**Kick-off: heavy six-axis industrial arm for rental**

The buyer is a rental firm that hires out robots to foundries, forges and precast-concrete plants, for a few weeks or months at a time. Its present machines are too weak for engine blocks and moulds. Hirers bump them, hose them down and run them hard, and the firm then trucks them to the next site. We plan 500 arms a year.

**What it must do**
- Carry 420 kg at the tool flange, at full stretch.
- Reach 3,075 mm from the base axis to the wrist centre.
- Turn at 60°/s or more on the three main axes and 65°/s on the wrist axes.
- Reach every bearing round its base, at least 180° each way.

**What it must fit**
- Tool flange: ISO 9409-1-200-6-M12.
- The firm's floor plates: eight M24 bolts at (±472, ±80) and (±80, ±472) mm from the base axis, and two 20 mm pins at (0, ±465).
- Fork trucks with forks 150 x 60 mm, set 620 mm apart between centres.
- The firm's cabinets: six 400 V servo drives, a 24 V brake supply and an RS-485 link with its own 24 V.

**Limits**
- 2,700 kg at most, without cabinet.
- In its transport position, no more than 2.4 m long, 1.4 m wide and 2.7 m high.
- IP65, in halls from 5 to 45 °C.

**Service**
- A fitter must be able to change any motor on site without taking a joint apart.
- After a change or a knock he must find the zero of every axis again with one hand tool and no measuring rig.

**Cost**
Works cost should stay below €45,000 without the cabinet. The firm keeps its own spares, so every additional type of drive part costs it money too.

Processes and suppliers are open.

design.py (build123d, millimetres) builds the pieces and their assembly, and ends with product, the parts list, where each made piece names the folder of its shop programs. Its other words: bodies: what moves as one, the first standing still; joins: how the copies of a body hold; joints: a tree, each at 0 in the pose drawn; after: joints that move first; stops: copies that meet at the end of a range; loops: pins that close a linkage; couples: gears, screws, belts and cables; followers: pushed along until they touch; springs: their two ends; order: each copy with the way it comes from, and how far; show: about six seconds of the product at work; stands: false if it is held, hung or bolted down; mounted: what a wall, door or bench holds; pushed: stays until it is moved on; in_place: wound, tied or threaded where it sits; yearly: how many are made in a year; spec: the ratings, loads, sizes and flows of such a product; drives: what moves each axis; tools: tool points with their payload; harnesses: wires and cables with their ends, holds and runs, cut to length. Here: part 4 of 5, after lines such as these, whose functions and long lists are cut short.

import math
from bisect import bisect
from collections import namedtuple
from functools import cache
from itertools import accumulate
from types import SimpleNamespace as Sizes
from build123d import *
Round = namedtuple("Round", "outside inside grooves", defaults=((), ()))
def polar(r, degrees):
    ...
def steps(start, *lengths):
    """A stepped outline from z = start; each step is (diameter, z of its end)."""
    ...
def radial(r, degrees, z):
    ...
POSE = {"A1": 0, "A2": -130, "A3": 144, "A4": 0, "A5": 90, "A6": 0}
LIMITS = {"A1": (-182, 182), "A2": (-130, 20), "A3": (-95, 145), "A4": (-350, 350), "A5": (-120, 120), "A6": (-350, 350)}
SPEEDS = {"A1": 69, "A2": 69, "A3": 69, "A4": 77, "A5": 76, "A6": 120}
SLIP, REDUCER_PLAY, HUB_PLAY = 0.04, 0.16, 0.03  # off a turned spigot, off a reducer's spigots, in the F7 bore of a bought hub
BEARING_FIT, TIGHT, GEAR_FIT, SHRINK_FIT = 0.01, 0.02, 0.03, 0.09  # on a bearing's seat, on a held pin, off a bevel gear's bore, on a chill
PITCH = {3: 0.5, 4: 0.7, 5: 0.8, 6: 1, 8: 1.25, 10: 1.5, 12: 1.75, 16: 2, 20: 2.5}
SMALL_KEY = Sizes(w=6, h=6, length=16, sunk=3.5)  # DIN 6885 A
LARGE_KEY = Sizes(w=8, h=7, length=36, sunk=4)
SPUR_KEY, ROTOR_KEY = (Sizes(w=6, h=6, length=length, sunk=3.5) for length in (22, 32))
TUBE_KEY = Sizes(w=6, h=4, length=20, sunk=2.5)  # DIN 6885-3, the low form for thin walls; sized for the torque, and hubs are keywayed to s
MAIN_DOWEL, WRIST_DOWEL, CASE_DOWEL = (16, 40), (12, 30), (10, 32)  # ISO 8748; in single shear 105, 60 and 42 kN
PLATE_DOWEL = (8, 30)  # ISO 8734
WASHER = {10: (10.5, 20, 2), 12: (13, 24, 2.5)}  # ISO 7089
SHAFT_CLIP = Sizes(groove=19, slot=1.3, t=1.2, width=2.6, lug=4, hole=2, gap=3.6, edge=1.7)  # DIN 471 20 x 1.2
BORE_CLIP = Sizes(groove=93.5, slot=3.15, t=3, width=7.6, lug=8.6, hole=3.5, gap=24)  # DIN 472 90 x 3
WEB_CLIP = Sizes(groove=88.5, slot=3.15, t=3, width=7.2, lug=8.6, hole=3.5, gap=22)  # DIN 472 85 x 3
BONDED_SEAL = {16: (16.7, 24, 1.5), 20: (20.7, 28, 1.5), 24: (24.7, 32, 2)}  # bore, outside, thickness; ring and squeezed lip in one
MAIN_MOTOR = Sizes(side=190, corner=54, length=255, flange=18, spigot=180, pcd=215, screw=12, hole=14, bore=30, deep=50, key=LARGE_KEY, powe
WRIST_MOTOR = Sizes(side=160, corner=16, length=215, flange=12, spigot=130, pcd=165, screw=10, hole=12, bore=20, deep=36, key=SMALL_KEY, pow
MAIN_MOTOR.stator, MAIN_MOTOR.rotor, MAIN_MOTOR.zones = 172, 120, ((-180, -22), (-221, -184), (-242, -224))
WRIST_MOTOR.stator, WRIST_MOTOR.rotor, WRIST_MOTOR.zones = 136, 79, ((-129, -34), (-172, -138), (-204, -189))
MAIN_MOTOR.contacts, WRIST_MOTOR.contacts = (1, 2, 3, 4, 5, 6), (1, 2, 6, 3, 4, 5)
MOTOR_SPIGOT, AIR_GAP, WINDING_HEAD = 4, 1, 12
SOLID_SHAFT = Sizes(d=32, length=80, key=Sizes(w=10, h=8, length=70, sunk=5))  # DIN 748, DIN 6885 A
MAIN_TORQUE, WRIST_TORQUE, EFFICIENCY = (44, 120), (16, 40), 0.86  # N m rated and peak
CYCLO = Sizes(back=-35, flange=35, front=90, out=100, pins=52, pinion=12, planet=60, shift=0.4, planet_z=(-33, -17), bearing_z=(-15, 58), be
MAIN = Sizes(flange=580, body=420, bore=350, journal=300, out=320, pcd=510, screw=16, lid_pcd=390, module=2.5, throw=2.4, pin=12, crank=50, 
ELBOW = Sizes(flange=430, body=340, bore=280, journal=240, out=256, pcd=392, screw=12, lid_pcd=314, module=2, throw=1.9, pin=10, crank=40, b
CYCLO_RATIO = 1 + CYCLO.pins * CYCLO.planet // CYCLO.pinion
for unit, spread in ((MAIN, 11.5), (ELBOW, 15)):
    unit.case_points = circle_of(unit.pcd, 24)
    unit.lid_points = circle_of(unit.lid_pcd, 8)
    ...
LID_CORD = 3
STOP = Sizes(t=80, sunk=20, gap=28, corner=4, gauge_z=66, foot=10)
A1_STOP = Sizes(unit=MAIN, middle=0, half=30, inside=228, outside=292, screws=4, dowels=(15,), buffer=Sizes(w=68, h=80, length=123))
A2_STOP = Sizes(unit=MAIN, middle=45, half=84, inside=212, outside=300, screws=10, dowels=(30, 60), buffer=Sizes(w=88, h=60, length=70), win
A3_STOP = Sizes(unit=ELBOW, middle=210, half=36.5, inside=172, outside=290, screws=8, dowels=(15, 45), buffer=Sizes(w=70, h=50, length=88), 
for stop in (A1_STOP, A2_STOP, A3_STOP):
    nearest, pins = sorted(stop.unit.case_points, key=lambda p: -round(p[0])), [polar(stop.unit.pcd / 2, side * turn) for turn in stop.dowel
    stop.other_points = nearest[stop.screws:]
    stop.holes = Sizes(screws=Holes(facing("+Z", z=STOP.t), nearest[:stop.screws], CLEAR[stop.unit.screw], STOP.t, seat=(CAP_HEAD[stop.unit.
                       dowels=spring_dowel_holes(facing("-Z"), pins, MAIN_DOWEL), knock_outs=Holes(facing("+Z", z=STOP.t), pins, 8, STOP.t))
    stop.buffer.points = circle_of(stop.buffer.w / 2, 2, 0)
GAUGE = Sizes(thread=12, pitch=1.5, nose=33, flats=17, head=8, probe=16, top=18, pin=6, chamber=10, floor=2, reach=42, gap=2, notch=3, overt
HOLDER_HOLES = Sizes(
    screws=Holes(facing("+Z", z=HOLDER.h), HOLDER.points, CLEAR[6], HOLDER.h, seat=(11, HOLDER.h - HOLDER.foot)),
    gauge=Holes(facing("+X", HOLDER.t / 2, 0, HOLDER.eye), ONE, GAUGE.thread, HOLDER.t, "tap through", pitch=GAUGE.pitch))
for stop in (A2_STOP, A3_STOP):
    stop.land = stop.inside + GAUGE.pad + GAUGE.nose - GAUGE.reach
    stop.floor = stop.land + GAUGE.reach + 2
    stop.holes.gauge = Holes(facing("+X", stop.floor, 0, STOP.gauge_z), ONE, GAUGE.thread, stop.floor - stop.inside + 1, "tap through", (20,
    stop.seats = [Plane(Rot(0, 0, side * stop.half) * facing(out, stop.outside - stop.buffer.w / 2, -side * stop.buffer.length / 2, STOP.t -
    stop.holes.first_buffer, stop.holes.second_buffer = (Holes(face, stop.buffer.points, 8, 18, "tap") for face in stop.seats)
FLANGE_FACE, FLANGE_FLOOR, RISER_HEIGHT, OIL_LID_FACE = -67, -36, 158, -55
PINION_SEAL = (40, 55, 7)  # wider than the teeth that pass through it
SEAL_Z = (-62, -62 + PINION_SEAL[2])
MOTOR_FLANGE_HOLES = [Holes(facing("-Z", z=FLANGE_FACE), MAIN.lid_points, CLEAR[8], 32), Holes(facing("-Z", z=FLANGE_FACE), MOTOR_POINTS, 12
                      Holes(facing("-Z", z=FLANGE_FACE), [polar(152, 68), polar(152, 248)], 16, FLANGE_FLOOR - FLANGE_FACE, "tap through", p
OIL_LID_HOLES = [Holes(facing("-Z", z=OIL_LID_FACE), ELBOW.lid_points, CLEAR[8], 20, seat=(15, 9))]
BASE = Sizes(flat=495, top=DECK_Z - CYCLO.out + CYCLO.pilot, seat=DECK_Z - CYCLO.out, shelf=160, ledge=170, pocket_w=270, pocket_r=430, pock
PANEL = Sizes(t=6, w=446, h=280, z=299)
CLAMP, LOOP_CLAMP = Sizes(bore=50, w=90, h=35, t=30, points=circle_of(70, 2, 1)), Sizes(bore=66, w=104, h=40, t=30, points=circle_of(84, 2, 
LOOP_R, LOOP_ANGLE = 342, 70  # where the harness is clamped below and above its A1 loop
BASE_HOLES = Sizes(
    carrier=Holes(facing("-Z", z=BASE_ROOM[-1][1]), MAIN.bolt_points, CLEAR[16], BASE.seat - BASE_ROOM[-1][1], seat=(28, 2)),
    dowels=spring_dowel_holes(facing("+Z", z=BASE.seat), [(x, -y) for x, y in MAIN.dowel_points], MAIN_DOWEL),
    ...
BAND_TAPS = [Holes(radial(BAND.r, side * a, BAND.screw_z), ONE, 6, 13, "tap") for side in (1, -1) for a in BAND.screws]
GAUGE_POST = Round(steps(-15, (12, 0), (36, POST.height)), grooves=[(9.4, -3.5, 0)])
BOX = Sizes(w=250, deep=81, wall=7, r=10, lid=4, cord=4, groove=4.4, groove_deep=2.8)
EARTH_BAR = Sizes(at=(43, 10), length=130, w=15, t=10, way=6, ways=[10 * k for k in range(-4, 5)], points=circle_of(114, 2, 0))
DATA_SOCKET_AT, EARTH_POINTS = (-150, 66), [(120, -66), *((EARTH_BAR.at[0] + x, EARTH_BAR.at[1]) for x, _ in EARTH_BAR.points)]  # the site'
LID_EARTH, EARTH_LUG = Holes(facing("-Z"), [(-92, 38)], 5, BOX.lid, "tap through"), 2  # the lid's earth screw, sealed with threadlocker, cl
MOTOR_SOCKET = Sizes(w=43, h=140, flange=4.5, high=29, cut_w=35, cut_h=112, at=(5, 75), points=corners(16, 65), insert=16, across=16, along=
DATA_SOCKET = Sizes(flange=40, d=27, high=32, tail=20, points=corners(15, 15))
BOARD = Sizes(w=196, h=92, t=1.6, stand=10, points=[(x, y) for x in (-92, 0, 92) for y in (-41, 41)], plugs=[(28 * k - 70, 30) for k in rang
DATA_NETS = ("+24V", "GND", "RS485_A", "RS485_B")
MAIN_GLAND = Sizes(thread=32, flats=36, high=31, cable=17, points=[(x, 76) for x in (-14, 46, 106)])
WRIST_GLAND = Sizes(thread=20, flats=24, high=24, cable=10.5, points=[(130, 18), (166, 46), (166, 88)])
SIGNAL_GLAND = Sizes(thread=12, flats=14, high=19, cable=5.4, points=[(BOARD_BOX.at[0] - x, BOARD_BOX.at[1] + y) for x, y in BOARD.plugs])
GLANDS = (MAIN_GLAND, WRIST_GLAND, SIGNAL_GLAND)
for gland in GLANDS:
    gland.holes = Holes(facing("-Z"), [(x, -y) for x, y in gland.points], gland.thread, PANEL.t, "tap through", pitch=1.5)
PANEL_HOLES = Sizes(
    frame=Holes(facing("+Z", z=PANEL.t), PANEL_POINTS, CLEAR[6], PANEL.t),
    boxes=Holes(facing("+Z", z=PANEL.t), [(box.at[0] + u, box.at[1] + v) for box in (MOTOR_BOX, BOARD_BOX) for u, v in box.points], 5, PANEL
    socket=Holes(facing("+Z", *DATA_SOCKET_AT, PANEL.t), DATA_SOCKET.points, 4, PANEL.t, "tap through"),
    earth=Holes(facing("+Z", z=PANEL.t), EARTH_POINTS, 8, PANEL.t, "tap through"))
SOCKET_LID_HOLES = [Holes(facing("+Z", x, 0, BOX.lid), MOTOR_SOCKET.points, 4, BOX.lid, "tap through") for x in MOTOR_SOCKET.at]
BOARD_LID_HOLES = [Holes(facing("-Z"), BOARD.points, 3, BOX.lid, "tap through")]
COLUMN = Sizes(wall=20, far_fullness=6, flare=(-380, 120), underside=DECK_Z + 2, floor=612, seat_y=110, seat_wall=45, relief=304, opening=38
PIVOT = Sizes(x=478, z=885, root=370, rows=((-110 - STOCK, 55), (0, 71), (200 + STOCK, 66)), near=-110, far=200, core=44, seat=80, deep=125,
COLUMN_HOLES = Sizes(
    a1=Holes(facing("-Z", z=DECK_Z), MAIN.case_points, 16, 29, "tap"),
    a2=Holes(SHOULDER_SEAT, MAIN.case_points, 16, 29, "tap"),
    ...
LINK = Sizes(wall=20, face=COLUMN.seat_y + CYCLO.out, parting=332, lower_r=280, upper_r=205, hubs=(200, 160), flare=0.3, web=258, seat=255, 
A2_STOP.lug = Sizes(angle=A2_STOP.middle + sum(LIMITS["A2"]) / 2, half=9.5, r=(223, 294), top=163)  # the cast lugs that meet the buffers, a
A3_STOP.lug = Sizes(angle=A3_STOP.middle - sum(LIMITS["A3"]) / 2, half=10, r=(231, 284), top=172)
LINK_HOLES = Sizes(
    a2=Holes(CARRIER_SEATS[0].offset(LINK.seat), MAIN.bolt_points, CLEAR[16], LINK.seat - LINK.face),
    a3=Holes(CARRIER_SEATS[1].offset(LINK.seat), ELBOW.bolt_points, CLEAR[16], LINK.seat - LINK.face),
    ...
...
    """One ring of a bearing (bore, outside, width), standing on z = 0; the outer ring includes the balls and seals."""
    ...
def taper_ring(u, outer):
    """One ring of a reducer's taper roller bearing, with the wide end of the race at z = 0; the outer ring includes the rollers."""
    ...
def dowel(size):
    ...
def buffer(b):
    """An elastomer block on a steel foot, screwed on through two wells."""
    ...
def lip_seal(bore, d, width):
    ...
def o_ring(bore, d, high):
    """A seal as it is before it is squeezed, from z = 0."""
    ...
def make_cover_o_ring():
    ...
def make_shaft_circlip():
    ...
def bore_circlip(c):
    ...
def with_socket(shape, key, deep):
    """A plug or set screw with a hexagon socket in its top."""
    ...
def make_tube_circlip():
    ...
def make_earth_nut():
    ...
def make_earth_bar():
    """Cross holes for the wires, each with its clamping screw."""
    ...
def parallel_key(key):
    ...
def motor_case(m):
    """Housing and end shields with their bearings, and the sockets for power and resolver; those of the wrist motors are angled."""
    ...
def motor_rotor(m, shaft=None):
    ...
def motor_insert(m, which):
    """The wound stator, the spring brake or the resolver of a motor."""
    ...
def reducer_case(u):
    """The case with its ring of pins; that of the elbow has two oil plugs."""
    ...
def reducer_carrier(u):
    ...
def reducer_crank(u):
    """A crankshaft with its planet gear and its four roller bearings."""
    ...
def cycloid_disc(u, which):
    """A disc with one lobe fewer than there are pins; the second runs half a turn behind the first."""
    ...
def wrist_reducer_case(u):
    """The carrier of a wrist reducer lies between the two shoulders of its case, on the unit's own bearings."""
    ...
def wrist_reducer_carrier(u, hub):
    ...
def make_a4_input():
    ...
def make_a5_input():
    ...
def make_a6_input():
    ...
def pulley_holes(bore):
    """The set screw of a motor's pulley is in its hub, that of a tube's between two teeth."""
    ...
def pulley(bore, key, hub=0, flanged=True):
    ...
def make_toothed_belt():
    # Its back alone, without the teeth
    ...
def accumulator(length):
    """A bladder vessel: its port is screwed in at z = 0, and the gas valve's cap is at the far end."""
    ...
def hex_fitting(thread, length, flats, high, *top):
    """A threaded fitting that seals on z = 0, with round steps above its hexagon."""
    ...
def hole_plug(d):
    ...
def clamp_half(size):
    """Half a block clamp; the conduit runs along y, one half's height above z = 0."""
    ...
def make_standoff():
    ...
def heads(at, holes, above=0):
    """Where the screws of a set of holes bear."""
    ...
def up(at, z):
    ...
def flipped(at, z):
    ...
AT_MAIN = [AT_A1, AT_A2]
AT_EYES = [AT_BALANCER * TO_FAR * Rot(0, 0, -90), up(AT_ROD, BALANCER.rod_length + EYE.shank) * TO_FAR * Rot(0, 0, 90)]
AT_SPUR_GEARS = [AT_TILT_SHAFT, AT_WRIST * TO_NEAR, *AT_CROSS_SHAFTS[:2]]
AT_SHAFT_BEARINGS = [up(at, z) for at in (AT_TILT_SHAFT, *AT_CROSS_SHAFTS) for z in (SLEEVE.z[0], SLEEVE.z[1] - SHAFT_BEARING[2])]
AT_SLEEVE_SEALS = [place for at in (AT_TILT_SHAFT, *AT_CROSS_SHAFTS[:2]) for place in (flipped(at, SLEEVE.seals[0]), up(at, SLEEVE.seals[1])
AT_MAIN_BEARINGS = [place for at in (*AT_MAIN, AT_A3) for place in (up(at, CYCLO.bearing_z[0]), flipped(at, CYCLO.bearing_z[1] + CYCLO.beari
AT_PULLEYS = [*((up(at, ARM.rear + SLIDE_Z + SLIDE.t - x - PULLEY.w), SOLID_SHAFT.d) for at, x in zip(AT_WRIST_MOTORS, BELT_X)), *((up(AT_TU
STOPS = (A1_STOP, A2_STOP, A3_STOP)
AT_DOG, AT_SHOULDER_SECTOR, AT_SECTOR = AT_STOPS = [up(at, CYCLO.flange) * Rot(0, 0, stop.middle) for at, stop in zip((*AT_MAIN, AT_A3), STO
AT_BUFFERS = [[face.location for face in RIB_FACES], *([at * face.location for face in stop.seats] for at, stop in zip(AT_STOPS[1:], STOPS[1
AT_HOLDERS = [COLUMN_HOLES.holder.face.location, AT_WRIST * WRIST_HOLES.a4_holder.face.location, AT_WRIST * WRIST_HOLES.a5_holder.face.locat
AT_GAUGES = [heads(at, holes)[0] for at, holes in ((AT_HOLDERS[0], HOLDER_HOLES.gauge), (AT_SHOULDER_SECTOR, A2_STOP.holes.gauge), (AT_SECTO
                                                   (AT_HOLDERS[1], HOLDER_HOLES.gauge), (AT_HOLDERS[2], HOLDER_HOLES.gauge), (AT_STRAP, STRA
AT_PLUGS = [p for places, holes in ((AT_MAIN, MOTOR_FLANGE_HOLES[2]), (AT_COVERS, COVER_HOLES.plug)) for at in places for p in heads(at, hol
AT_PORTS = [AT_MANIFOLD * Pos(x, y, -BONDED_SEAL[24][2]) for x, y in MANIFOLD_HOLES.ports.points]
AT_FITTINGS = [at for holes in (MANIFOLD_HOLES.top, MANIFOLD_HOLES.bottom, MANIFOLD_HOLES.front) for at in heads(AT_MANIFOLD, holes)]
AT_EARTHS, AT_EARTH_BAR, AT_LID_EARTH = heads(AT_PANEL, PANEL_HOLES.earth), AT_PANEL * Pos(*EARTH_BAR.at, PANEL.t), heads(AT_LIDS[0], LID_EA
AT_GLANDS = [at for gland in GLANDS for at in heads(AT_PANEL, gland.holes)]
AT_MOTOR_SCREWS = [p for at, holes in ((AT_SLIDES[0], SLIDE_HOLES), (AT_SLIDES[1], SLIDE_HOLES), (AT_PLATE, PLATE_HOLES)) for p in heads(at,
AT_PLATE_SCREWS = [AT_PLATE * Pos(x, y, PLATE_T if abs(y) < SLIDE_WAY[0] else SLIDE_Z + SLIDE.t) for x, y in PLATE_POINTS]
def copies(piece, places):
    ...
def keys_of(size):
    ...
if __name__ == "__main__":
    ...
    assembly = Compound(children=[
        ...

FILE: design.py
        *copies(make_earth_nut(), [AT_EARTHS[0], *(up(at, EARTH_BAR.t) for at in AT_EARTHS[1:])]),  # Earth nut
        AT_EARTH_BAR * make_earth_bar(),  # Earth bar-1
        up(AT_LID_EARTH, EARTH_LUG) * screw(5, 6),  # Lid earth screw-1
        AT_BOARD * make_resolver_board(),  # Resolver board-1
        *copies(make_standoff(), heads(AT_LIDS[1], BOARD_LID_HOLES[0])),  # Standoff
        *copies(screw(3, 6), [AT_BOARD * Pos(x, y, BOARD.t) for x, y in BOARD.points]),  # Board screw
        *copies(reducer_case(MAIN), AT_MAIN),  # Main reducer case
        AT_A1 * reducer_carrier(MAIN),  # A1 carrier-1
        AT_A2 * reducer_carrier(MAIN),  # A2 carrier-1
        *copies(reducer_crank(MAIN), [at * Pos(x, y) for at in AT_MAIN for x, y in MAIN.cranks]),  # Main crank
        *copies(cycloid_disc(MAIN, 0), [at * Pos(MAIN.throw, 0) for at in AT_MAIN]),  # Main first disc
        *copies(cycloid_disc(MAIN, 1), [at * Pos(-MAIN.throw, 0) for at in AT_MAIN]),  # Main second disc
        *copies(taper_ring(MAIN, False), AT_MAIN_BEARINGS[:4]),  # Main bearing inner
        *copies(taper_ring(MAIN, True), AT_MAIN_BEARINGS[:4]),  # Main bearing outer
        *copies(lip_seal(MAIN.out - REDUCER_PLAY, MAIN.bore, 9), [flipped(at, CYCLO.front) for at in AT_MAIN]),  # Main lip seal
        *copies(o_ring(MAIN.bore + 7, MAIN.bore + 13, LID_CORD), [up(at, CYCLO.back - 0.1 * LID_CORD) for at in AT_MAIN]),  # Main O-ring
        *copies(ring(*BONDED_SEAL[16]), AT_PLUGS),  # Bonded seal
        *copies(screw(16, 60), heads(Location(), BASE_HOLES.carrier)),  # Base carrier screw
        *copies(dowel(MAIN_DOWEL), heads(Location(), BASE_HOLES.dowels) + heads(AT_LINK, LINK_HOLES.a2_dowels) + heads(AT_LINK, LINK_HOLES.a3_dowels)),  # Carrier dowel
        *copies(screw(16, 60), [at * Pos(*p) for at, stop in zip(AT_STOPS[:2], STOPS) for p in stop.other_points]),  # Main case screw
        *copies(make_motor_flange(), AT_MAIN),  # Motor flange
        *copies(screw(8, 50), [p for at in AT_MAIN for p in heads(at, MOTOR_FLANGE_HOLES[0])]),  # Motor flange screw
        up(AT_A1, FLANGE_FACE) * make_motor_riser(),  # Motor riser-1
        *copies(lip_seal(*PINION_SEAL), [up(at, SEAL_Z[0]) for at in (*AT_MAIN, AT_A3)]),  # Pinion seal
        AT_A1 * make_a1_pinion(),  # A1 pinion-1

        AT_A2 * make_a2_pinion(),  # A2 pinion-1
        AT_A3 * make_a3_pinion(),  # A3 pinion-1
        *copies(parallel_key(LARGE_KEY), [at * Pos(MAIN_MOTOR.bore / 2, 0, MOTOR_SPIGOT - MAIN_MOTOR.deep / 2) for at in AT_MAIN_ROTORS]),  # Pinion key
        *copies(motor_case(MAIN_MOTOR), AT_MAIN_MOTORS),  # Main motor
        *copies(motor_rotor(MAIN_MOTOR), AT_MAIN_ROTORS),  # Main rotor
        *copies(motor_insert(MAIN_MOTOR, 0), AT_MAIN_MOTORS),  # Main stator
        *copies(motor_insert(MAIN_MOTOR, 1), AT_MAIN_MOTORS),  # Main brake
        *copies(motor_insert(MAIN_MOTOR, 2), AT_MAIN_MOTORS),  # Main resolver
        *copies(screw(12, 190), heads(AT_A1, MOTOR_FLANGE_HOLES[1], RISER_HEIGHT + MAIN_MOTOR.flange)),  # Riser screw
        *copies(screw(12, 35), heads(AT_A2, MOTOR_FLANGE_HOLES[1], MAIN_MOTOR.flange)),  # A2 motor screw
        *copies(screw(12, 40), heads(AT_ARM, ARM_HOLES.motor, MAIN_MOTOR.flange)),  # A3 motor screw
        Location() * make_column(),  # Column-1
        Location() * make_trailing_ring(),  # Trailing ring-1
        AT_DOG * make_stop_dog(),  # Stop dog-1
        AT_SHOULDER_SECTOR * make_shoulder_sector(),  # Shoulder sector-1
        *copies(screw(16, 120), heads(AT_DOG, A1_STOP.holes.screws) + heads(AT_SHOULDER_SECTOR, A2_STOP.holes.screws)),  # Stop screw
        *copies(dowel(MAIN_DOWEL), [p for at, stop in zip(AT_STOPS, STOPS) for p in heads(at, stop.holes.dowels)]),  # Stop dowel
        *copies(buffer(A1_STOP.buffer), AT_BUFFERS[0]),  # A1 buffer
        *copies(buffer(A2_STOP.buffer), AT_BUFFERS[1]),  # A2 buffer
        *copies(buffer(A3_STOP.buffer), AT_BUFFERS[2]),  # A3 buffer
        *copies(screw(8, 25), [at * Pos(x, y, STOP.foot) for places, stop in zip(AT_BUFFERS, STOPS) for at in places for x, y in stop.buffer.points]),  # Buffer screw
        AT_LINK * make_link_arm(),  # Link arm-1
        AT_LINK * LINK_PLUG_SEAT.location * hole_plug(LINK.plug_d),  # Link plug-1
        *copies(screw(16, 70), heads(AT_LINK, LINK_HOLES.a2) + heads(AT_LINK, LINK_HOLES.a3)),  # Link screw
        AT_PIVOT * make_pivot_pin(),  # Pivot pin-1
        AT_CRANK * make_crank_pin(),  # Crank pin-1
        AT_CRANK * make_thrust_ring(),  # Thrust ring-1
        *copies(make_pin_cap(), [up(AT_PIVOT, PIVOT.near - PIN_CAP_T), up(AT_PIVOT, CAP_Y), up(AT_CRANK, CAP_Y)]),  # Pin cap
        up(AT_PIVOT, PIVOT.near - PIN_CAP_T) * Rot(180, 0, 0) * screw(16, 220),  # Draw screw-1
        *copies(screw(16, 35), [up(at, CAP_Y + PIN_CAP_T) for at in (AT_PIVOT, AT_CRANK)]),  # Pin screw
        *copies(bearing_ring(EYE_BEARING, False), [up(at, RING_Y) for at in (AT_PIVOT, AT_CRANK)]),  # Eye bearing inner
        *copies(bearing_ring(EYE_RING, True), [up(at, -EYE_RING[2] / 2) for at in AT_EYES]),  # Eye bearing outer
        *copies(bore_circlip(BORE_CLIP), [up(at, EYE_RING[2] / 2) for at in AT_EYES]),  # Eye circlip
        *copies(make_eye(), AT_EYES),  # Eye
        AT_BALANCER * make_cylinder_cap(),  # Cylinder cap-1
        *copies(hex_fitting(10, 8, 13, 6, (12, 14)), heads(AT_BALANCER, CYLINDER_CAP_HOLES[1])),  # Breather
        AT_BALANCER * make_cylinder(),  # Cylinder-1
        AT_MANIFOLD * make_manifold(),  # Manifold-1
        up(AT_MANIFOLD, BALANCER.pilot[1] + (MANIFOLD.groove[2] - LID_CORD) / 2) * o_ring(MANIFOLD.groove[0] + 1, MANIFOLD.groove[1] - 1, LID_CORD),  # Manifold O-ring-1
        *copies(screw(10, 45), heads(AT_BALANCER, CYLINDER_CAP_HOLES[0])),  # Cylinder cap screw
        *copies(screw(10, 90), heads(AT_MANIFOLD, MANIFOLD_HOLES.tube)),  # Manifold screw
        up(AT_MANIFOLD, BALANCER.block - MANIFOLD.bush_deep) * make_rod_guide(),  # Rod guide-1
        up(AT_MANIFOLD, BALANCER.block - MANIFOLD.bush_deep + GUIDE_LENGTH + 1) * ring(ROD_SEAL[0] - 0.8, ROD_SEAL[1] + 0.8, ROD_SEAL[2]),  # Rod seal-1
        up(AT_MANIFOLD, BALANCER.block) * make_rod_gland(),  # Rod gland-1
        up(AT_MANIFOLD, BALANCER.block + GLAND_T - WIPER[2]) * lip_seal(ROD.ground, *WIPER[1:]),  # Rod wiper-1
        *copies(screw(8, 25), heads(AT_MANIFOLD, MANIFOLD_HOLES.guide, GLAND_T)),  # Guide screw
        AT_ROD * make_piston_rod(),  # Piston rod-1
        AT_ROD * make_piston(),  # Piston-1
        up(AT_ROD, PISTON_GROOVE.z[0] + 0.5) * o_ring(PISTON_GROOVE.d, PISTON_GROOVE.d + 2 * PISTON_GROOVE.cord, PISTON_GROOVE.cord + 0.5),  # Piston seal-1
        *copies(ring(*BONDED_SEAL[24]), AT_PORTS),  # Port seal
        AT_PORTS[0] * accumulator(ACCUMULATOR.lengths[0]),  # Lower accumulator-1
        AT_PORTS[1] * accumulator(ACCUMULATOR.lengths[1]),  # Upper accumulator-1
        *copies(ring(*BONDED_SEAL[20]), AT_FITTINGS),  # Duct seal
        up(AT_FITTINGS[0], BONDED_SEAL[20][2]) * with_socket(Round(steps(-PORT_STUD, (20, 0), (25, 4))), 10, 7.5),  # Bleed valve-1
        up(AT_FITTINGS[1], BONDED_SEAL[20][2]) * hex_fitting(20, PORT_STUD, 27, 8, (18, 20)),  # Bursting disc-1
        up(AT_FITTINGS[2], BONDED_SEAL[20][2]) * hex_fitting(20, PORT_STUD, 27, 8, (40, 26)),  # Pressure gauge-1
        up(AT_FITTINGS[3], BONDED_SEAL[20][2]) * hex_fitting(20, PORT_STUD, 27, 8, (16, 28)),  # Filling valve-1
        AT_A3 * reducer_case(ELBOW),  # Elbow reducer case-1
        AT_A3 * reducer_carrier(ELBOW),  # A3 carrier-1
        *copies(reducer_crank(ELBOW), [AT_A3 * Pos(x, y) for x, y in ELBOW.cranks]),  # Elbow crank
        AT_A3 * Pos(ELBOW.throw, 0) * cycloid_disc(ELBOW, 0),  # Elbow first disc-1
        AT_A3 * Pos(-ELBOW.throw, 0) * cycloid_disc(ELBOW, 1),  # Elbow second disc-1
        *copies(taper_ring(ELBOW, False), AT_MAIN_BEARINGS[4:]),  # Elbow bearing inner
        *copies(taper_ring(ELBOW, True), AT_MAIN_BEARINGS[4:]),  # Elbow bearing outer
        flipped(AT_A3, CYCLO.front) * lip_seal(ELBOW.out - REDUCER_PLAY, ELBOW.bore, 9),  # Elbow lip seal-1
        up(AT_A3, CYCLO.back - 0.1 * LID_CORD) * o_ring(ELBOW.bore + 7, ELBOW.bore + 13, LID_CORD),  # Elbow O-ring-1
        AT_A3 * make_oil_lid(),  # Oil lid-1
        *copies(screw(8, 25), heads(AT_A3, OIL_LID_HOLES[0])),  # Oil lid screw
        *copies(screw(12, 60), [AT_SECTOR * Pos(*p) for p in A3_STOP.other_points]),  # Elbow case screw
        AT_SECTOR * make_stop_sector(),  # Stop sector-1
        *copies(screw(12, 120), heads(AT_SECTOR, A3_STOP.holes.screws)),  # Sector screw
        AT_ARM * make_arm(),  # Arm-1
        AT_ARM * ARM_PLUG_SEAT.location * hole_plug(ARM.plug_d),  # Arm plug-1
        AT_BAR * make_cable_bar(),  # Cable bar-1
        *copies(screw(12, 35), heads(AT_BAR, CABLE_BAR_HOLES.arm)),  # Bar screw
        *copies(clamp_half(LOOP_CLAMP), [half for at in AT_CLAMPS[:2] for half in (at, flipped(at, 2 * LOOP_CLAMP.h))]),  # Loop clamp half
        *copies(screw(6, 90), [at * Pos(x, y, 2 * LOOP_CLAMP.h) for at in AT_CLAMPS[:2] for x, y in LOOP_CLAMP.points]),  # Loop clamp screw
        *copies(clamp_half(CLAMP), [half for at in AT_CLAMPS[2:] for half in (at, flipped(at, 2 * CLAMP.h))]),  # Clamp half
        *copies(screw(6, 80), [at * Pos(x, y, 2 * CLAMP.h) for at in AT_CLAMPS[2:] for x, y in CLAMP.points]),  # Clamp screw
        AT_PLATE * make_motor_plate(),  # Motor plate-1
        *copies(dowel(PLATE_DOWEL), heads(AT_ARM, ARM_HOLES.dowels)),  # Plate dowel
        *copies(make_motor_slide(), AT_SLIDES),  # Motor slide
        *copies(ring(*WASHER[10]), AT_PLATE_SCREWS),  # Plate washer
        *copies(screw(10, 45), [up(at, WASHER[10][2]) for at in AT_PLATE_SCREWS]),  # Plate screw
        *copies(screw(6, 25), heads(AT_PLATE, PLATE_HOLES.lower) + heads(AT_PLATE, PLATE_HOLES.upper)),  # Tension screw
        *copies(motor_case(WRIST_MOTOR), AT_WRIST_MOTORS),  # Wrist motor
        *copies(motor_rotor(WRIST_MOTOR, SOLID_SHAFT), AT_WRIST_MOTORS[:2]),  # Pulley rotor
        AT_WRIST_MOTORS[2] * motor_rotor(WRIST_MOTOR),  # Wrist rotor-1
        *copies(motor_insert(WRIST_MOTOR, 0), AT_WRIST_MOTORS),  # Wrist stator
        *copies(motor_insert(WRIST_MOTOR, 1), AT_WRIST_MOTORS),  # Wrist brake
        *copies(motor_insert(WRIST_MOTOR, 2), AT_WRIST_MOTORS),  # Wrist resolver
        *copies(ring(*WASHER[10]), AT_MOTOR_SCREWS),  # Motor washer
        *copies(screw(10, 25), [up(at, WASHER[10][2]) for at in AT_MOTOR_SCREWS[:8]]),  # Slide motor screw
        *copies(screw(10, 40), [up(at, WASHER[10][2]) for at in AT_MOTOR_SCREWS[8:]]),  # Wrist motor screw
        *copies(pulley(SOLID_SHAFT.d, SOLID_SHAFT.key, PULLEY.hub_length, False), [at for at, _ in AT_PULLEYS[:2]]),  # Motor pulley
        AT_PULLEYS[2][0] * pulley(TUBE_BEARING[0], TUBE_KEY, BELT_X[0] - ARM.bearing - TUBE_BEARING[2]),  # A4 pulley-1
        AT_PULLEYS[3][0] * pulley(40, TUBE_KEY),  # A5 pulley-1
        *copies(with_socket(Round(steps(-PULLEY.screw[1], (PULLEY.screw[0], 0))), 2.5, 3), [at * radial(d / 2 + PULLEY.screw[1], 90, pulley_holes(d)[0].face.origin.Z).location for at, d in AT_PULLEYS]),  # Set screw
        *copies(with_socket(Round(steps(-10, (16, 0))), 8, 5), heads(AT_ARM, ARM_HOLES.access, -1) + heads(AT_WRIST, WRIST_HOLES.plug, -1) + heads(AT_HAND, HAND_HOLES.plug, -1)),  # Taper plug
        *copies(make_toothed_belt(), [AT_ARM * ALONG_X * Pos(0, y / 2, x + PULLEY.w / 2) for (_, y), x in zip(MOTOR_SEATS, BELT_X)]),  # Toothed belt
        AT_TUBES * make_a4_tube(),  # A4 tube-1
        AT_TUBES * make_a5_tube(),  # A5 tube-1
        AT_SHAFTS * make_a6_shaft(),  # A6 shaft-1
        *keys_of(SMALL_KEY),  # Key
        *keys_of(SPUR_KEY),  # Spur key
        *keys_of(TUBE_KEY),  # Tube key
        *keys_of(ROTOR_KEY),  # Rotor key
        up(AT_ARM * ALONG_X, ARM.bearing) * bearing_ring(TUBE_BEARING, False),  # Tube bearing inner-1
        up(AT_ARM * ALONG_X, ARM.bearing) * bearing_ring(TUBE_BEARING, True),  # Tube bearing outer-1
        up(AT_ARM * ALONG_X, ARM.bearing + TUBE_BEARING[2]) * bore_circlip(WEB_CLIP),  # Web circlip-1
        up(AT_SHAFTS, MIDDLE_Z) * bearing_ring(MIDDLE_BEARING, False),  # Middle bearing inner-1
        up(AT_SHAFTS, MIDDLE_Z) * bearing_ring(MIDDLE_BEARING, True),  # Middle bearing outer-1
        up(AT_SHAFTS, END_Z) * bearing_ring(END_BEARING, False),  # End bearing inner-1
        up(AT_SHAFTS, END_Z) * bearing_ring(END_BEARING, True),  # End bearing outer-1
        up(AT_SHAFTS, STEADY_Z) * make_inner_steady(),  # Inner steady-1
        up(AT_SHAFTS, STEADY_Z) * ring(*STEADY_BEARING),  # Steady bearing-1
        flipped(AT_SHAFTS, SHAFT_SEAL_Z) * lip_seal(*SHAFT_SEAL),  # Shaft seal-1
        flipped(AT_SHAFTS, PLATE_HUB[1]) * lip_seal(A5_TUBE.d, *TUBE_SEAL[1:]),  # Tube seal-1
        up(AT_SHAFTS, A5_TUBE.z[0] - GEAR_SHIM[2]) * ring(*GEAR_SHIM),  # Gear shim-1
        up(AT_SHAFTS, A5_TUBE.z[0]) * bearing_ring(PILOT_BEARING, False),  # Pilot bearing inner-1
        up(AT_SHAFTS, A5_TUBE.z[0]) * bearing_ring(PILOT_BEARING, True),  # Pilot bearing outer-1
        AT_SHAFTS * make_extension(),  # Extension-1
        *copies(ring(*WASHER[10]), heads(AT_SHAFTS, EXTENSION_HOLES[1])),  # Extension washer
        *copies(screw(10, 45), heads(AT_SHAFTS, EXTENSION_HOLES[1], WASHER[10][2])),  # Extension screw
        AT_SHAFTS * make_wrist_housing(),  # Wrist housing-1
        *copies(ring(*WASHER[12]), heads(AT_SHAFTS, WRIST_HOUSING_HOLES[0]) + heads(AT_SHAFTS, EXTENSION_HOLES[0])),  # Wrist washer
        *copies(screw(12, 70), heads(AT_SHAFTS, EXTENSION_HOLES[0], WASHER[12][2])),  # Wrist housing screw
        *copies(dowel(WRIST_DOWEL), [p for at, u in ((AT_A4, A4), (AT_A5, A5), (AT_A6, A6)) for p in heads(at, u.carrier_holes[1])]),  # Wrist dowel
        AT_A4 * wrist_reducer_case(A4),  # A4 reducer case-1
        AT_A4 * wrist_reducer_carrier(A4, 72),  # A4 carrier-1
        up(AT_TUBES, WRIST.rear) * make_a4_input(),  # A4 input-1
        *copies(screw(10, 40), heads(AT_A4, A4.case_holes[0])),  # A4 case screw
        *copies(screw(12, 50), heads(AT_SHAFTS, WRIST_HOUSING_HOLES[0], WASHER[12][2])),  # A4 carrier screw
        AT_WRIST * make_wrist_body(),  # Wrist body-1
        AT_SHAFTS * make_bearing_plate(),  # Bearing plate-1
        up(AT_SHAFTS, WRIST.plate) * bearing_ring(PLATE_BEARING, False),  # Plate bearing inner-1
        up(AT_SHAFTS, WRIST.plate) * bearing_ring(PLATE_BEARING, True),  # Plate bearing outer-1
        up(AT_SHAFTS, WRIST.plate - RETAINER.t) * make_bearing_retainer(),  # Bearing retainer-1
        *copies(screw(5, 12), heads(AT_SHAFTS, BEARING_PLATE_HOLES[0], RETAINER.t)),  # Retainer screw
        up(AT_SHAFTS, TUBE_CLIP_Z) * make_tube_circlip(),  # Tube circlip-1
        *copies(make_large_bevel_gear(), [up(AT_TUBES, WRIST.apex), AT_TILT_SHAFT]),  # Large bevel gear
        *copies(make_small_bevel_gear(), [up(AT_SHAFTS, WRIST.apex), *AT_CROSS_SHAFTS]),  # Small bevel gear
        AT_TILT_SHAFT * make_tilt_shaft(),  # Tilt shaft-1
        *copies(make_cross_shaft(), AT_CROSS_SHAFTS),  # Cross shaft
        *copies(make_cartridge(), AT_CARTRIDGES),  # Cartridge
        *copies(screw(6, 20), [p for at in AT_CARTRIDGES for p in heads(at, CARTRIDGE_HOLES[0])]),  # Cartridge screw
        *copies(bearing_ring(SHAFT_BEARING, False), AT_SHAFT_BEARINGS),  # Shaft bearing inner
        *copies(bearing_ring(SHAFT_BEARING, True), AT_SHAFT_BEARINGS),  # Shaft bearing outer
        *copies(lip_seal(SEAL_TRACK[0], *SLEEVE_SEAL[1:]), AT_SLEEVE_SEALS),  # Sleeve seal
        *copies(make_spur_gear(), AT_SPUR_GEARS),  # Spur gear
        *copies(make_idler_gear(), [at * Rot(0, 0, 180 / SPUR.idler) for at in AT_IDLERS]),  # Idler gear
        *copies(make_idler_pin(), AT_IDLERS),  # Idler pin
        *copies(ring(*IDLER_WASHER), [up(at, WRIST.face + IDLER_SEAT) for at in AT_IDLERS]),  # Idler washer
        *copies(screw(10, 20, True), [up(at, WRIST.face + IDLER_SEAT + IDLER_WASHER[2]) for at in AT_IDLERS]),  # Idler screw
        *copies(bearing_ring(IDLER_BEARING, False), [up(at, SPUR.z[0]) for at in AT_IDLERS]),  # Idler bearing inner
        *copies(bearing_ring(IDLER_BEARING, True), [up(at, SPUR.z[0]) for at in AT_IDLERS]),  # Idler bearing outer
        *copies(make_shaft_circlip(), [up(at, SPUR.z[1]) for at in AT_SPUR_GEARS] + [up(at, SPUR.z[0] - SHAFT_CLIP.t) for at in AT_IDLERS]),  # Shaft circlip
        *copies(make_wrist_cover(), AT_COVERS),  # Wrist cover
        *copies(make_cover_o_ring(), [up(at, (COVER_GROOVE.deep - COVER_GROOVE.cord) / 2) for at in AT_COVERS]),  # Cover O-ring
        *copies(screw(6, 20), [p for at in AT_COVERS for p in heads(at, COVER_HOLES.screws)]),  # Cover screw
        *copies(turned(Round(steps(0, (6 + BEARING_FIT, 20)))), [at * Pos(x, y, -10) for at in AT_COVERS for x, y in COVER_DOWELS]),  # Cover dowel
        *copies(with_socket(Round(steps(-12, (16, 0), (21, 3))), 8, 7.5), [up(at, BONDED_SEAL[16][2]) for at in AT_PLUGS]),  # Screw plug
        AT_A5 * wrist_reducer_case(A5),  # A5 reducer case-1
        AT_A5 * wrist_reducer_carrier(A5, 36),  # A5 carrier-1
        AT_A5 * make_a5_input(),  # A5 input-1
        *copies(screw(8, 35), heads(AT_A5, A5.case_holes[0])),  # A5 case screw
        *copies(dowel(CASE_DOWEL), heads(AT_WRIST, WRIST_HOLES.tilt_dowels)),  # Case dowel
        *copies(screw(12, 80), heads(AT_A5, A5.carrier_holes[0])),  # A5 carrier screw
        AT_HAND * make_tilting_housing(),  # Tilting housing-1

        AT_HAND * TO_FAR * make_trunnion(),  # Trunnion-1
        *copies(screw(8, 55), heads(AT_HAND * TO_FAR, TRUNNION_HOLES[0])),  # Trunnion screw
        up(AT_WRIST * TO_FAR, TILT_Y - TILT_BEARING[2]) * bearing_ring(TILT_BEARING, False),  # Tilt bearing inner-1
        up(AT_WRIST * TO_FAR, TILT_Y - TILT_BEARING[2]) * bearing_ring(TILT_BEARING, True),  # Tilt bearing outer-1
        up(AT_WRIST * TO_FAR, WRIST.gap) * lip_seal(*TILT_SEAL),  # Tilt seal-1
        AT_A6 * wrist_reducer_case(A6),  # A6 reducer case-1
        AT_A6 * wrist_reducer_carrier(A6, 36),  # A6 carrier-1
        AT_A6 * make_a6_input(),  # A6 input-1
        *copies(screw(8, 35), heads(AT_A6, A6.case_holes[0])),  # A6 case screw
        AT_HAND * make_tool_flange(),  # Tool flange-1
        *copies(screw(10, 25), heads(AT_HAND, TOOL_FLANGE_HOLES[0])),  # Tool flange screw
    ])


def n(piece, first=1, last=None):
    """The names of a run of copies."""
    return [f"{piece}-{k}" for k in range(first, (last or first) + 1)]


def lot(piece, which, each):
    """The names of one set of a piece that comes in sets of each."""
    return n(piece, each * (which - 1) + 1, each * which)


def each(pieces, k=1):
    return [f"{piece}-{k}" for piece in pieces.split(", ")]


def rings(bearing, k=1):
    return each(f"{bearing} inner, {bearing} outer", k)


def point(at, x=0, y=0, z=0):
    return [round(v, 4) for v in (at * Pos(x, y, z)).position]


def way(at, x=0, y=0, z=1):
    return [round(v, 7) for v in ((at * Pos(x, y, z)).position - at.position).normalized()]


def tapped(holes):
    return [{"male": False, "d": h.d, "pitch": h.pitch or PITCH[h.d], "from": point(h.face.location, x, y), "to": point(h.face.location, x, y, -h.depth)}
            for h in listed(holes) if h.kind in ("tap", "tap through", "duct") for x, y in h.points]


def stud(d, z0, z1, pitch=None):
    return [{"male": True, "d": d, "pitch": pitch or PITCH[d], "from": [0, 0, z0], "to": [0, 0, z1]}]


def made(names, material, finish, threads=()):
    return {name: {"folder": name.lower().replace(" ", "_"), "material": material, "finish": finish, **({"threads": threads} if threads else {})} for name in names.split(", ")}


def bought(name, grams, finish="steel", material="steel", threads=()):
    return {"bought": name, "material": material, "finish": finish, "grams": grams, **({"threads": threads} if threads else {})}


def bearing(piece, name, grams):
    return {f"{piece} inner": bought(name, round(0.3 * grams)), f"{piece} outer": bought(name, round(0.7 * grams))}


def put(names, at, travel, *direction):
    return {"put": [names] if isinstance(names, str) else names, "from": way(at, *direction), "travel": travel}


def under(names, at, travel):
    return put(names, at, travel, 0, 0, -1)


def led(names, at, *moves):
    """Copies that come in by several straight moves, given from their place outward."""
    return {"put": [names] if isinstance(names, str) else names, "path": [[b - a for a, b in zip(point(at), point(at, *move))] for move in moves]}


def group(name, first, *rest):
    return {"group": name, "steps": [{"put": [first] if isinstance(first, str) else first}, *rest]}


def hinge(name, on, moves, at, **more):
    return {"name": name, "type": "hinge", "on": on, "moves": moves, "at": point(at), "axis": way(at), **more}


def axis(name, on, moves, at):
    return hinge(name, on, moves, at, range=[end - POSE[name] for end in LIMITS[name]])


def couple(follows, drive, ratio, *between, **more):
    return {"follows": follows, "drive": drive, "ratio": ratio, "between": list(between), **more}


def drive(joint, motor, torque, ratio, **more):
    return {"joint": joint, "by": motor, "rated": round(torque[0] * ratio * EFFICIENCY), "peak": round(torque[1] * ratio * EFFICIENCY), "speed": SPEEDS[joint], "brake": True, **more}


def cyclo(k):
    """The copies of the reducer of axis k, and the links that carry its case and its carrier."""
    size, i = ("Main", k) if k < 3 else ("Elbow", 1)
    r = Sizes(axis=f"A{k}", at=(AT_A1, AT_A2, AT_A3)[k - 1], unit=MAIN if k < 3 else ELBOW, sense=(1, -1, 1)[k - 1], case_on=("column", "column", "arm")[k - 1], carrier_on=("base", "link arm", "link arm")[k - 1],
              case=[f"{size} reducer case-{i}", f"{size} lip seal-{i}", f"{size} O-ring-{i}", *lot(f"{size} bearing outer", i, 2)], carrier=[f"A{k} carrier-1", *lot(f"{size} bearing inner", i, 2)],
              cranks=lot(f"{size} crank", i, 3), discs=each(f"{size} first disc, {size} second disc", i))
    r.whole = r.case + r.carrier + r.cranks + r.discs
    return r


def motor(size, k):
    return each(f"{size} motor, {size} stator, {size} brake, {size} resolver", k)


def gauge(k):
    """What stands still of the gauge cartridge of axis k."""
    return each("Gauge cartridge, Gauge spring, Gauge cap", k)


def buffers(k):
    return n(f"A{k} buffer", 1, 2) + lot("Buffer screw", k, 4)


def buffer_steps(k):
    return [step for i, at in enumerate(AT_BUFFERS[k - 1], 1) for step in (put(f"A{k} buffer-{i}", at, 20), put(lot("Buffer screw", 2 * (k - 1) + i, 2), at, STOPS[k - 1].buffer.length + 20))]


def holder_steps(k):
    return [put(f"Gauge holder-{k}", AT_HOLDERS[k - 1], 20), put(lot("Holder screw", k, 2), AT_HOLDERS[k - 1], 70)]


def to_gauge(k):
    return put(f"@gauge {k}", AT_GAUGES[k - 1], 100 if k in (2, 3) else 45)


def shaft_keys(k):
    return ["Tube key-5" if k == 1 else f"Key-{k}", f"Spur key-{k}"]


def shaft_group(name, sleeve, shaft, k, at, *more):
    """A cross shaft in its sleeve, with its seals and both keys. The first bearing is pressed onto the bare shaft, over a tube under its inner ring; the second by both rings, with the shaft's end on the anvil."""
    seals = [under(f"Sleeve seal-{2 * k - 1}", at, 30), put(f"Sleeve seal-{2 * k}", at, 30)] if 2 * k <= len(AT_SLEEVE_SEALS) else []
    return group(name, sleeve, *seals, group(f"{name} shaft", shaft, put(rings("Shaft bearing", 2 * k - 1), at, 160)), under(f"@{name} shaft", at, 160),
                 put(rings("Shaft bearing", 2 * k), at, 50), put(shaft_keys(k), at, 80, 1, 0, 0), *more)


def shaft_body(shaft, k, *more):
    return [shaft, *lot("Shaft bearing inner", k, 2), *shaft_keys(k), *more]


ORANGE, BLACK, GREY = "#e2571e paint", "black paint", "#6f7173 paint"
IRON, CAST_ALLOY, ALLOY, C45, GEAR_STEEL, SHAFT_STEEL = "ductile iron", "aluminium A356", "aluminium 6061-T6", "steel C45", "case-hardening steel 16MnCr5", "alloy steel 42CrMo4"
MAIN_UNIT = f"two-stage cycloidal reducer, {CYCLO_RATIO}:1, 14 kN m, flange {MAIN.flange}, with {CYCLO.contact} degree taper roller main bearings for a tilting moment of 44 kN m, seals and oil plugs"
ELBOW_UNIT = f"two-stage cycloidal reducer, {CYCLO_RATIO}:1, 10 kN m, flange {ELBOW.flange}, with {CYCLO.contact} degree taper roller main bearings for a tilting moment of 28 kN m, seals and oil plugs"
RESOLVER = "resolver (ratio 0.5, 70 + j100 ohm at 8 kHz)"
MAIN_SERVO = f"AC servo motor 400 V, {MAIN_TORQUE[0]} N m, 3000 rpm, 22 A, with 24 V brake, {RESOLVER} and temperature sensor"
WRIST_SERVO = f"AC servo motor 400 V, {WRIST_TORQUE[0]} N m, 3000 rpm, 10 A, with 24 V brake, {RESOLVER} and temperature sensor"
# Cap screws are of grade 12.9 and tightened to torque on steel and iron. On aluminium they are tightened as grade 8.8, and those of the bolt rings bear on washers of 300 HV.
# They, the set screws and the balancer's three M36 threads, which are tightened to 550 N m, get threadlocker.
SCREWS = {"Holder screw": "M6x20", "Panel screw": "M6x16", "Box screw": "M5x90", "Socket screw": "M4x8", "Earth screw": "M8x25", "Board screw": "M3x6", "Base carrier screw": "M16x60", "Main case screw": "M16x60",
          "Motor flange screw": "M8x50", "Riser screw": "M12x190", "A2 motor screw": "M12x35", "A3 motor screw": "M12x40", "Stop screw": "M16x120", "Buffer screw": "M8x25", "Link screw": "M16x70", "Draw screw": "M16x220",
          "Pin screw": "M16x35", "Cylinder cap screw": "M10x45", "Manifold screw": "M10x90", "Guide screw": "M8x25", "Oil lid screw": "M8x25", "Elbow case screw": "M12x60", "Sector screw": "M12x120", "Bar screw": "M12x35",
          "Clamp screw": "M6x80", "Loop clamp screw": "M6x90", "Plate screw": "M10x45", "Tension screw": "M6x25", "Slide motor screw": "M10x25", "Wrist motor screw": "M10x40", "Extension screw": "M10x45",
          "Wrist housing screw": "M12x70", "A4 case screw": "M10x40", "A4 carrier screw": "M12x50", "Cartridge screw": "M6x20", "Cover screw": "M6x20", "A5 case screw": "M8x35", "A5 carrier screw": "M12x80",
          "Trunnion screw": "M8x55", "A6 case screw": "M8x35", "Tool flange screw": "M10x25", "Retainer screw": "M5x12", "Lid earth screw": "M5x6"}
REDUCERS = [cyclo(k) for k in (1, 2, 3)]
WORLD, AT_NEAR, AT_FAR = Location(), AT_WRIST * TO_NEAR, AT_WRIST * TO_FAR
CLAMPS, GAUGED = len(AT_CLAMPS), ("column", "column", "arm", "wrist", "wrist", "hand")  # the links that carry the six cartridges


def clamp(*numbers):
    """Lower half, upper half and both screws of each clamp; the first two hold the A1 loop."""
    return [copy for k in numbers for part in ("half", "screw") for copy in (lot(f"Loop clamp {part}", k, 2) if k < 3 else lot(f"Clamp {part}", k - 2, 2))]


def to_clamp(names, k, lift):
    """The clamp on the base is reached from the side, the one on the column's floor through the motor window, those of the link arm through its hubs."""
    return led(names, AT_CLAMPS[k - 1], (0, 0, lift + 180 * (k in (5, 6))), *{1: [(300, 0, 0)], 3: [(-205, 185, 0), (0, 0, 520)]}.get(k, []))


# Supply, all from the cabinet, which is left out:
#   400 V three-phase from six drives: Motor socket-1 to the A1, A2 and A3 motors (22 A rated, 60 A peak, 10 mm2), Motor socket-2 to A4, A5 and A6 (10 A, 25 A, 2.5 mm2)
#   24 V from the brake output, 1.5 A a brake: two cores of each motor cable; a brake closes by its springs when they go dead
#   24 V, 0.3 A, and RS-485: Data socket-1 to the resolver board, which makes 9, 5 and 3.3 V, excites the resolvers with 3 V peak and reads them and the winding sensors through screened twisted pairs
#   The cabinet's two-channel stop circuit cuts the drives and the brake output.
#   Earth: the leading earth contact and shell of each motor socket, the socket lid and the earth core of each motor cable go to the earth bar, and through the panel to the site's stud.
#   Every screen is earthed all round in its gland, and in the metal shell of its motor plug. The glands are tightened before the panel is screwed to the base, and stay shut.
#   Each jacket ends just inside its gland. The loose cores are long enough to lift a lid and reach the terminals.
MOTORS = [(f"{size} motor-{k}", m, at, mm2, amps, gland.cable) for size, m, places, mm2, amps, gland in (("Main", MAIN_MOTOR, AT_MAIN_MOTORS, 10, 22, MAIN_GLAND), ("Wrist", WRIST_MOTOR, AT_WRIST_MOTORS, 2.5, 10, WRIST_GLAND))
          for k, at in enumerate(places, 1)]
GLAND_GRIP, JACKET = 10, 4  # behind the panel, and in front of it
IN_GLAND = GLAND_GRIP + PANEL.t + JACKET
SOCKET_ROWS, EARTH_WAYS = (0, 1, -1), Sizes(motors=(0, 2, 4, 6, 7, 8), sockets=(3, 5), lid=1)
DATA_CORES = [(net, colour, 0.25, 0.3) for net, colour in zip(DATA_NETS, ("red", "blue", "white", "green"))]
LOOP_LOW, LOOP_HIGH, LOOP_TURN = BASE.shelf + LOOP_CLAMP.h, COLUMN.underside - LOOP_CLAMP.h, LOOP_ANGLE + 108


def motor_ends(k, copy, m, at, *_):
    out = way(at, 1, 0, 0) if m is MAIN_MOTOR else way(at)
    (socket, row), s = divmod(k - 1, 3), MOTOR_SOCKET
    contacts = AT_LIDS[0] * Pos(s.at[socket], 3 * s.along * SOCKET_ROWS[row], BOX.lid - s.insert)
    return {f"power {k}": {"on": copy, "by": f"M{m.power}", "at": point(at, m.socket_x, -m.socket_y, m.socket_z), "out": out, "keyed": "axis number on plug and motor"},
            f"resolver {k}": {"on": copy, "by": f"M{m.signal}", "at": point(at, m.socket_x, m.socket_y, m.socket_z), "out": out, "keyed": "signal insert, 12 poles"},
            f"feed {k}": {"on": f"Motor socket-{socket + 1}", "by": "ferrule", "at": point(contacts), "out": [-1, 0, 0],
                          "pins": {str(i + 1): point(contacts, s.across * (i // 3 - 0.5), s.along * (i % 3 - 1)) for i, (net, *_) in enumerate(power_cores(k, 0, 0)) if net != "PE"}},
            f"earth {k}": on_earth_bar(EARTH_WAYS.motors[k - 1]), f"feed strip {k}": jacket_end(AT_GLANDS[k - 1]), f"board strip {k}": jacket_end(AT_GLANDS[k + 5]),
            f"board {k}": {"board": "Resolver board-1", "ref": f"J{k}", "keyed": "axis number on plug and board", "fitted_in_place": True}}


def power_cores(k, mm2, amps):
    """Net, colour, size and current, in the order of the cores."""
    return [(f"U{k}", "black", mm2, amps), (f"V{k}", "brown", mm2, amps), (f"W{k}", "grey", mm2, amps), ("PE", "green-yellow", mm2, 0), (f"BRAKE{k}+", "red", 1, 1.5), (f"BRAKE{k}-", "blue", 1, 1.5)]


def signal_cores(k):
    return [(net, colour, 0.14, 0.05) for net, colour in zip(resolver_nets(k), "white brown green yellow grey pink blue red".split())]


def cable(kind, across, start, end, cores, contacts=()):
    return {"kind": kind, "d": across, "from": start, "to": end,
            "cores": [[net, str(pin), str(contacts[pin - 1] if contacts else pin), colour if mm2 == cores[0][2] else f"{colour} {mm2} mm2", amps] for pin, (net, colour, mm2, amps) in enumerate(cores, 1)]}


def loose(cores, start, end, earth=None, grade="flex"):
    """The cores of a cable, where they go on without its jacket."""
    return [[net, f"{start}.{pin}", f"{earth}.1" if net == "PE" else f"{end}.{pin}", f"{mm2} mm2 {colour} {grade}", amps] for pin, (net, colour, mm2, amps) in enumerate(cores, 1)]


def motor_cables(k, copy, m, at, mm2, amps, across):
    return [cable(f"6x{mm2} screened robot cable 600 V", across, f"feed strip {k}", f"power {k}", power_cores(k, mm2, amps), m.contacts),
            cable("8x0.14 screened twisted-pair robot cable", SIGNAL_GLAND.cable, f"board strip {k}", f"resolver {k}", signal_cores(k))]


def motor_wires(k, copy, m, at, mm2, amps, across):
    return loose(power_cores(k, mm2, amps), f"feed strip {k}", f"feed {k}", f"earth {k}", "flex 600 V") + loose(signal_cores(k), f"board strip {k}", f"board {k}")


def in_gland(size, k, at):
    return {"by": f"{size} gland-{k}", "at": point(at, z=GLAND_GRIP), "along": way(at), "after": "@panel"}


def jacket_end(at):
    return {"by": "strip", "at": point(at, z=-PANEL.t - JACKET), "along": way(at, 0, 0, -1)}


def on_earth_bar(k):
    return {"on": "Earth bar-1", "by": "ferrule", "at": point(AT_EARTH_BAR, EARTH_BAR.ways[k], EARTH_BAR.w / 2, EARTH_BAR.t / 2), "out": way(AT_EARTH_BAR, 0, 1, 0)}


def earth_lead(name, end, k, length, mm2):
    return {"name": f"{name} earth lead", "after": "Panel screw-6", "ends": {"lid": end, "bar": on_earth_bar(k)}, "runs": [["lid", length, "bar"]], "wires": [["PE", "lid.1", "bar.1", f"{mm2} mm2 green-yellow flex"]]}


def socket_earth(k):
    return {"on": f"Motor socket-{k}", "by": "ferrule", "at": point(AT_LIDS[0], MOTOR_SOCKET.at[k - 1] - MOTOR_SOCKET.cut_w / 2 + 0.5, 40, -BOX.lid - 2), "out": [0, -1, 0]}


def about_a1(*places):
    """Points given as radius, angle and height."""
    return [point(Pos(*polar(r, degrees), z)) for r, degrees, z in places]


def on_arm(*places):
    return [point(AT_ARM, *place) for place in places]


def conduit(*via, bore=38):
    return {"via": list(via), "cover": f"conduit {bore}"}


def sleeved(*via):
    return {"via": list(via), "cover": "sleeve"}


TAILS = (("power", 0), ("resolver", 35))  # the resolver plug is so much shorter
BOX_TAILS = {"feed": ((190, 150, 150, 150, 150, 160), (385, 335, 300, 260, 255, 280)), "board": ((140,) * 6, (350, 375, 405, 430, 465, 490))}  # loose cores inside the box, and cable behind its glands
EARTH_TAILS = (120, 118, 115, 120, 135, 150)
A1_LOOP = about_a1(*((LOOP_R, LOOP_TURN - a, LOOP_LOW) for a in (81, 54, 27)),
                   *((LOOP_R, LOOP_TURN + polar(28, a)[1], (LOOP_LOW + LOOP_HIGH) / 2 - polar((LOOP_HIGH - LOOP_LOW) / 2, a)[0]) for a in range(0, 181, 45)), *((LOOP_R, LOOP_TURN - a, LOOP_HIGH) for a in (27, 54, 81)))
HARNESSES = [
    {"name": "Motor and resolver set", "after": "@panel",
     "ends": {name: end for k, unit in enumerate(MOTORS, 1) for name, end in motor_ends(k, *unit).items()},
     "holds": {**{f"clamp {k}": {"by": clamp(k)[1], "at": point(at, z=(LOOP_CLAMP if k < 3 else CLAMP).h), "along": way(at, 0, 1, 0)} for k, at in enumerate(AT_CLAMPS, 1)},
               **{f"feed gland {k}": in_gland("Main" if k < 4 else "Wrist", (k - 1) % 3 + 1, at) for k, at in enumerate(AT_GLANDS[:6], 1)},
               **{f"board gland {k}": in_gland("Signal", k, at) for k, at in enumerate(AT_GLANDS[6:12], 1)},
               "base": {"at": [235, 243, 245], "along": [-0.62, 0.64, -0.45]}, "column": {"at": [-105, -268, 658], "along": [-0.92, 0.36, 0.14]},
               "arm": {"at": point(AT_ARM, 20, -10, 245), "along": way(AT_ARM, 1, 0, 0.12)}, "elbow": {"at": point(AT_ARM, 345, -185, 150), "along": way(AT_ARM, 0.3, -0.3, -1)},
               "wrist": {"at": point(AT_ARM, 275, 150, 210), "along": way(AT_ARM, 0.7, 0.3, -0.65)}},
     "runs": [*([f"{end} {k}", inside, f"{end} strip {k}", IN_GLAND, f"{end} gland {k}", behind, "base"] for end, lengths in BOX_TAILS.items() for k, (inside, behind) in enumerate(zip(*lengths), 1)),
              *([f"feed strip {k}", length, f"earth {k}"] for k, length in enumerate(EARTH_TAILS, 1)),
              sleeved("base", 152, "clamp 1"), conduit("clamp 1", 1830, *A1_LOOP, "clamp 2", bore=50),
              sleeved("clamp 2", 930, *about_a1((350, 40, 533), (347, 15, 550), (345, -5, 595), (338, -25, 640), (312, -52, 648)), "clamp 3", 161, "column"),
              *([f"{end} {k}", length + more, *via, "column"] for k, length, via in ((1, 515, [[-290, -40, 850], [-270, -190, 720]]), (2, 535, [[-470, -80, 750], [-320, -190, 710]])) for end, more in TAILS),
              conduit("column", 603, [-250, -160, 670], [-290, 0, 685], "clamp 4", 950, [-320, 410, 700], [-420, 540, 810], [-510, 510, 960], [-490, 370, 1065], "clamp 5", 999, "clamp 6",
                      1230, *(point(AT_LINK, *p) for p in ((1310, 370, 5), (1345, 570, 70), (1265, 665, 235), (1180, 520, 345), (1163, 280, 338))), "clamp 7", 440, *on_arm((-275, 20, 247), (-150, -30, 240)), "arm"),
              sleeved("arm", 435, *on_arm((150, -60, 265), (280, -140, 235)), "elbow"), ["elbow", 162, "power 3"], ["elbow", 215, "resolver 3"],
              sleeved("arm", 330, *on_arm((140, 60, 262)), "wrist"), *(["wrist", length + more, f"{end} {k}"] for k, length in ((4, 470), (5, 245), (6, 325)) for end, more in TAILS)],
     "wires": [wire for k, unit in enumerate(MOTORS, 1) for wire in motor_wires(k, *unit)],
     "cables": [lead for k, unit in enumerate(MOTORS, 1) for lead in motor_cables(k, *unit)]},
    {"name": "Data lead", "after": "@panel",
     "ends": {"socket": {"on": "Data socket-1", "by": "solder", "at": point(AT_PANEL, *DATA_SOCKET_AT, PANEL.t - DATA_SOCKET.tail), "out": [-1, 0, 0], "row": [0, 1, 0], "pitch": 3},
              "strip": jacket_end(AT_GLANDS[12]), "board": {"board": "Resolver board-1", "ref": "J7", "fitted_in_place": True}},
     "holds": {"gland": in_gland("Signal", 7, AT_GLANDS[12])},
     "runs": [["socket", 245, [355, -148, 290], "gland", IN_GLAND, "strip", 140, "board"]],
     "wires": loose(DATA_CORES, "strip", "board"),
     "cables": [cable("4x0.25 screened twisted-pair cable", SIGNAL_GLAND.cable, "socket", "strip", DATA_CORES)]},
    earth_lead("Main socket", socket_earth(1), EARTH_WAYS.sockets[0], 190, 10), earth_lead("Wrist socket", socket_earth(2), EARTH_WAYS.sockets[1], 190, 2.5),
    earth_lead("Lid", {"on": "Lid earth screw-1", "by": "ring M5", "at": point(AT_LID_EARTH), "out": [0, 0, 1], "row": [-1, 0, 0]}, EARTH_WAYS.lid, 170, 6)]

product = {
    "name": "Heavy six-axis industrial arm, 420 kg at 3,075 mm",
    "yearly": 500,
    "pieces": {
        **made("Base", IRON, ORANGE, tapped(listed(BASE_HOLES) + BAND_TAPS)),
        **made("Near band, Far band, Band strip", "steel DC01", BLACK),
        **made("Side cover", "steel DC01", GREY),
        **made("Gauge post", C45, ORANGE, stud(12, 0, GAUGE_POST.outside[0][1])),
        **made("Gauge holder", C45, ORANGE, tapped(HOLDER_HOLES)),
        **made("Gauge strap", C45, ORANGE, tapped(STRAP_HOLES)),
        **made("Gauge cartridge", "free-cutting steel 11SMnPb30", "blackened steel", stud(GAUGE.thread, 0, -GAUGE.nose, GAUGE.pitch) + stud(GAUGE.probe, GAUGE.head, GAUGE.top, 1)),
        **made("Gauge pin", "stainless steel 420", "steel"),
        **made("Gauge spring", "stainless steel 304", "steel"),
        **made("Connector panel", "mild steel S235", BLACK, tapped(listed(PANEL_HOLES) + [gland.holes for gland in GLANDS])),
        **made("Connector box, Board box", CAST_ALLOY, "#4c4a4b paint"),
        **made("Socket lid", "aluminium 5052-H32", "#4c4a4b paint", tapped([*SOCKET_LID_HOLES, LID_EARTH])),
        **made("Board lid", "aluminium 5052-H32", "#4c4a4b paint", tapped(BOARD_LID_HOLES)),
        **made("Resolver board", "FR4", "green plastic"),
        **made("Column", IRON, ORANGE, tapped(COLUMN_HOLES)),
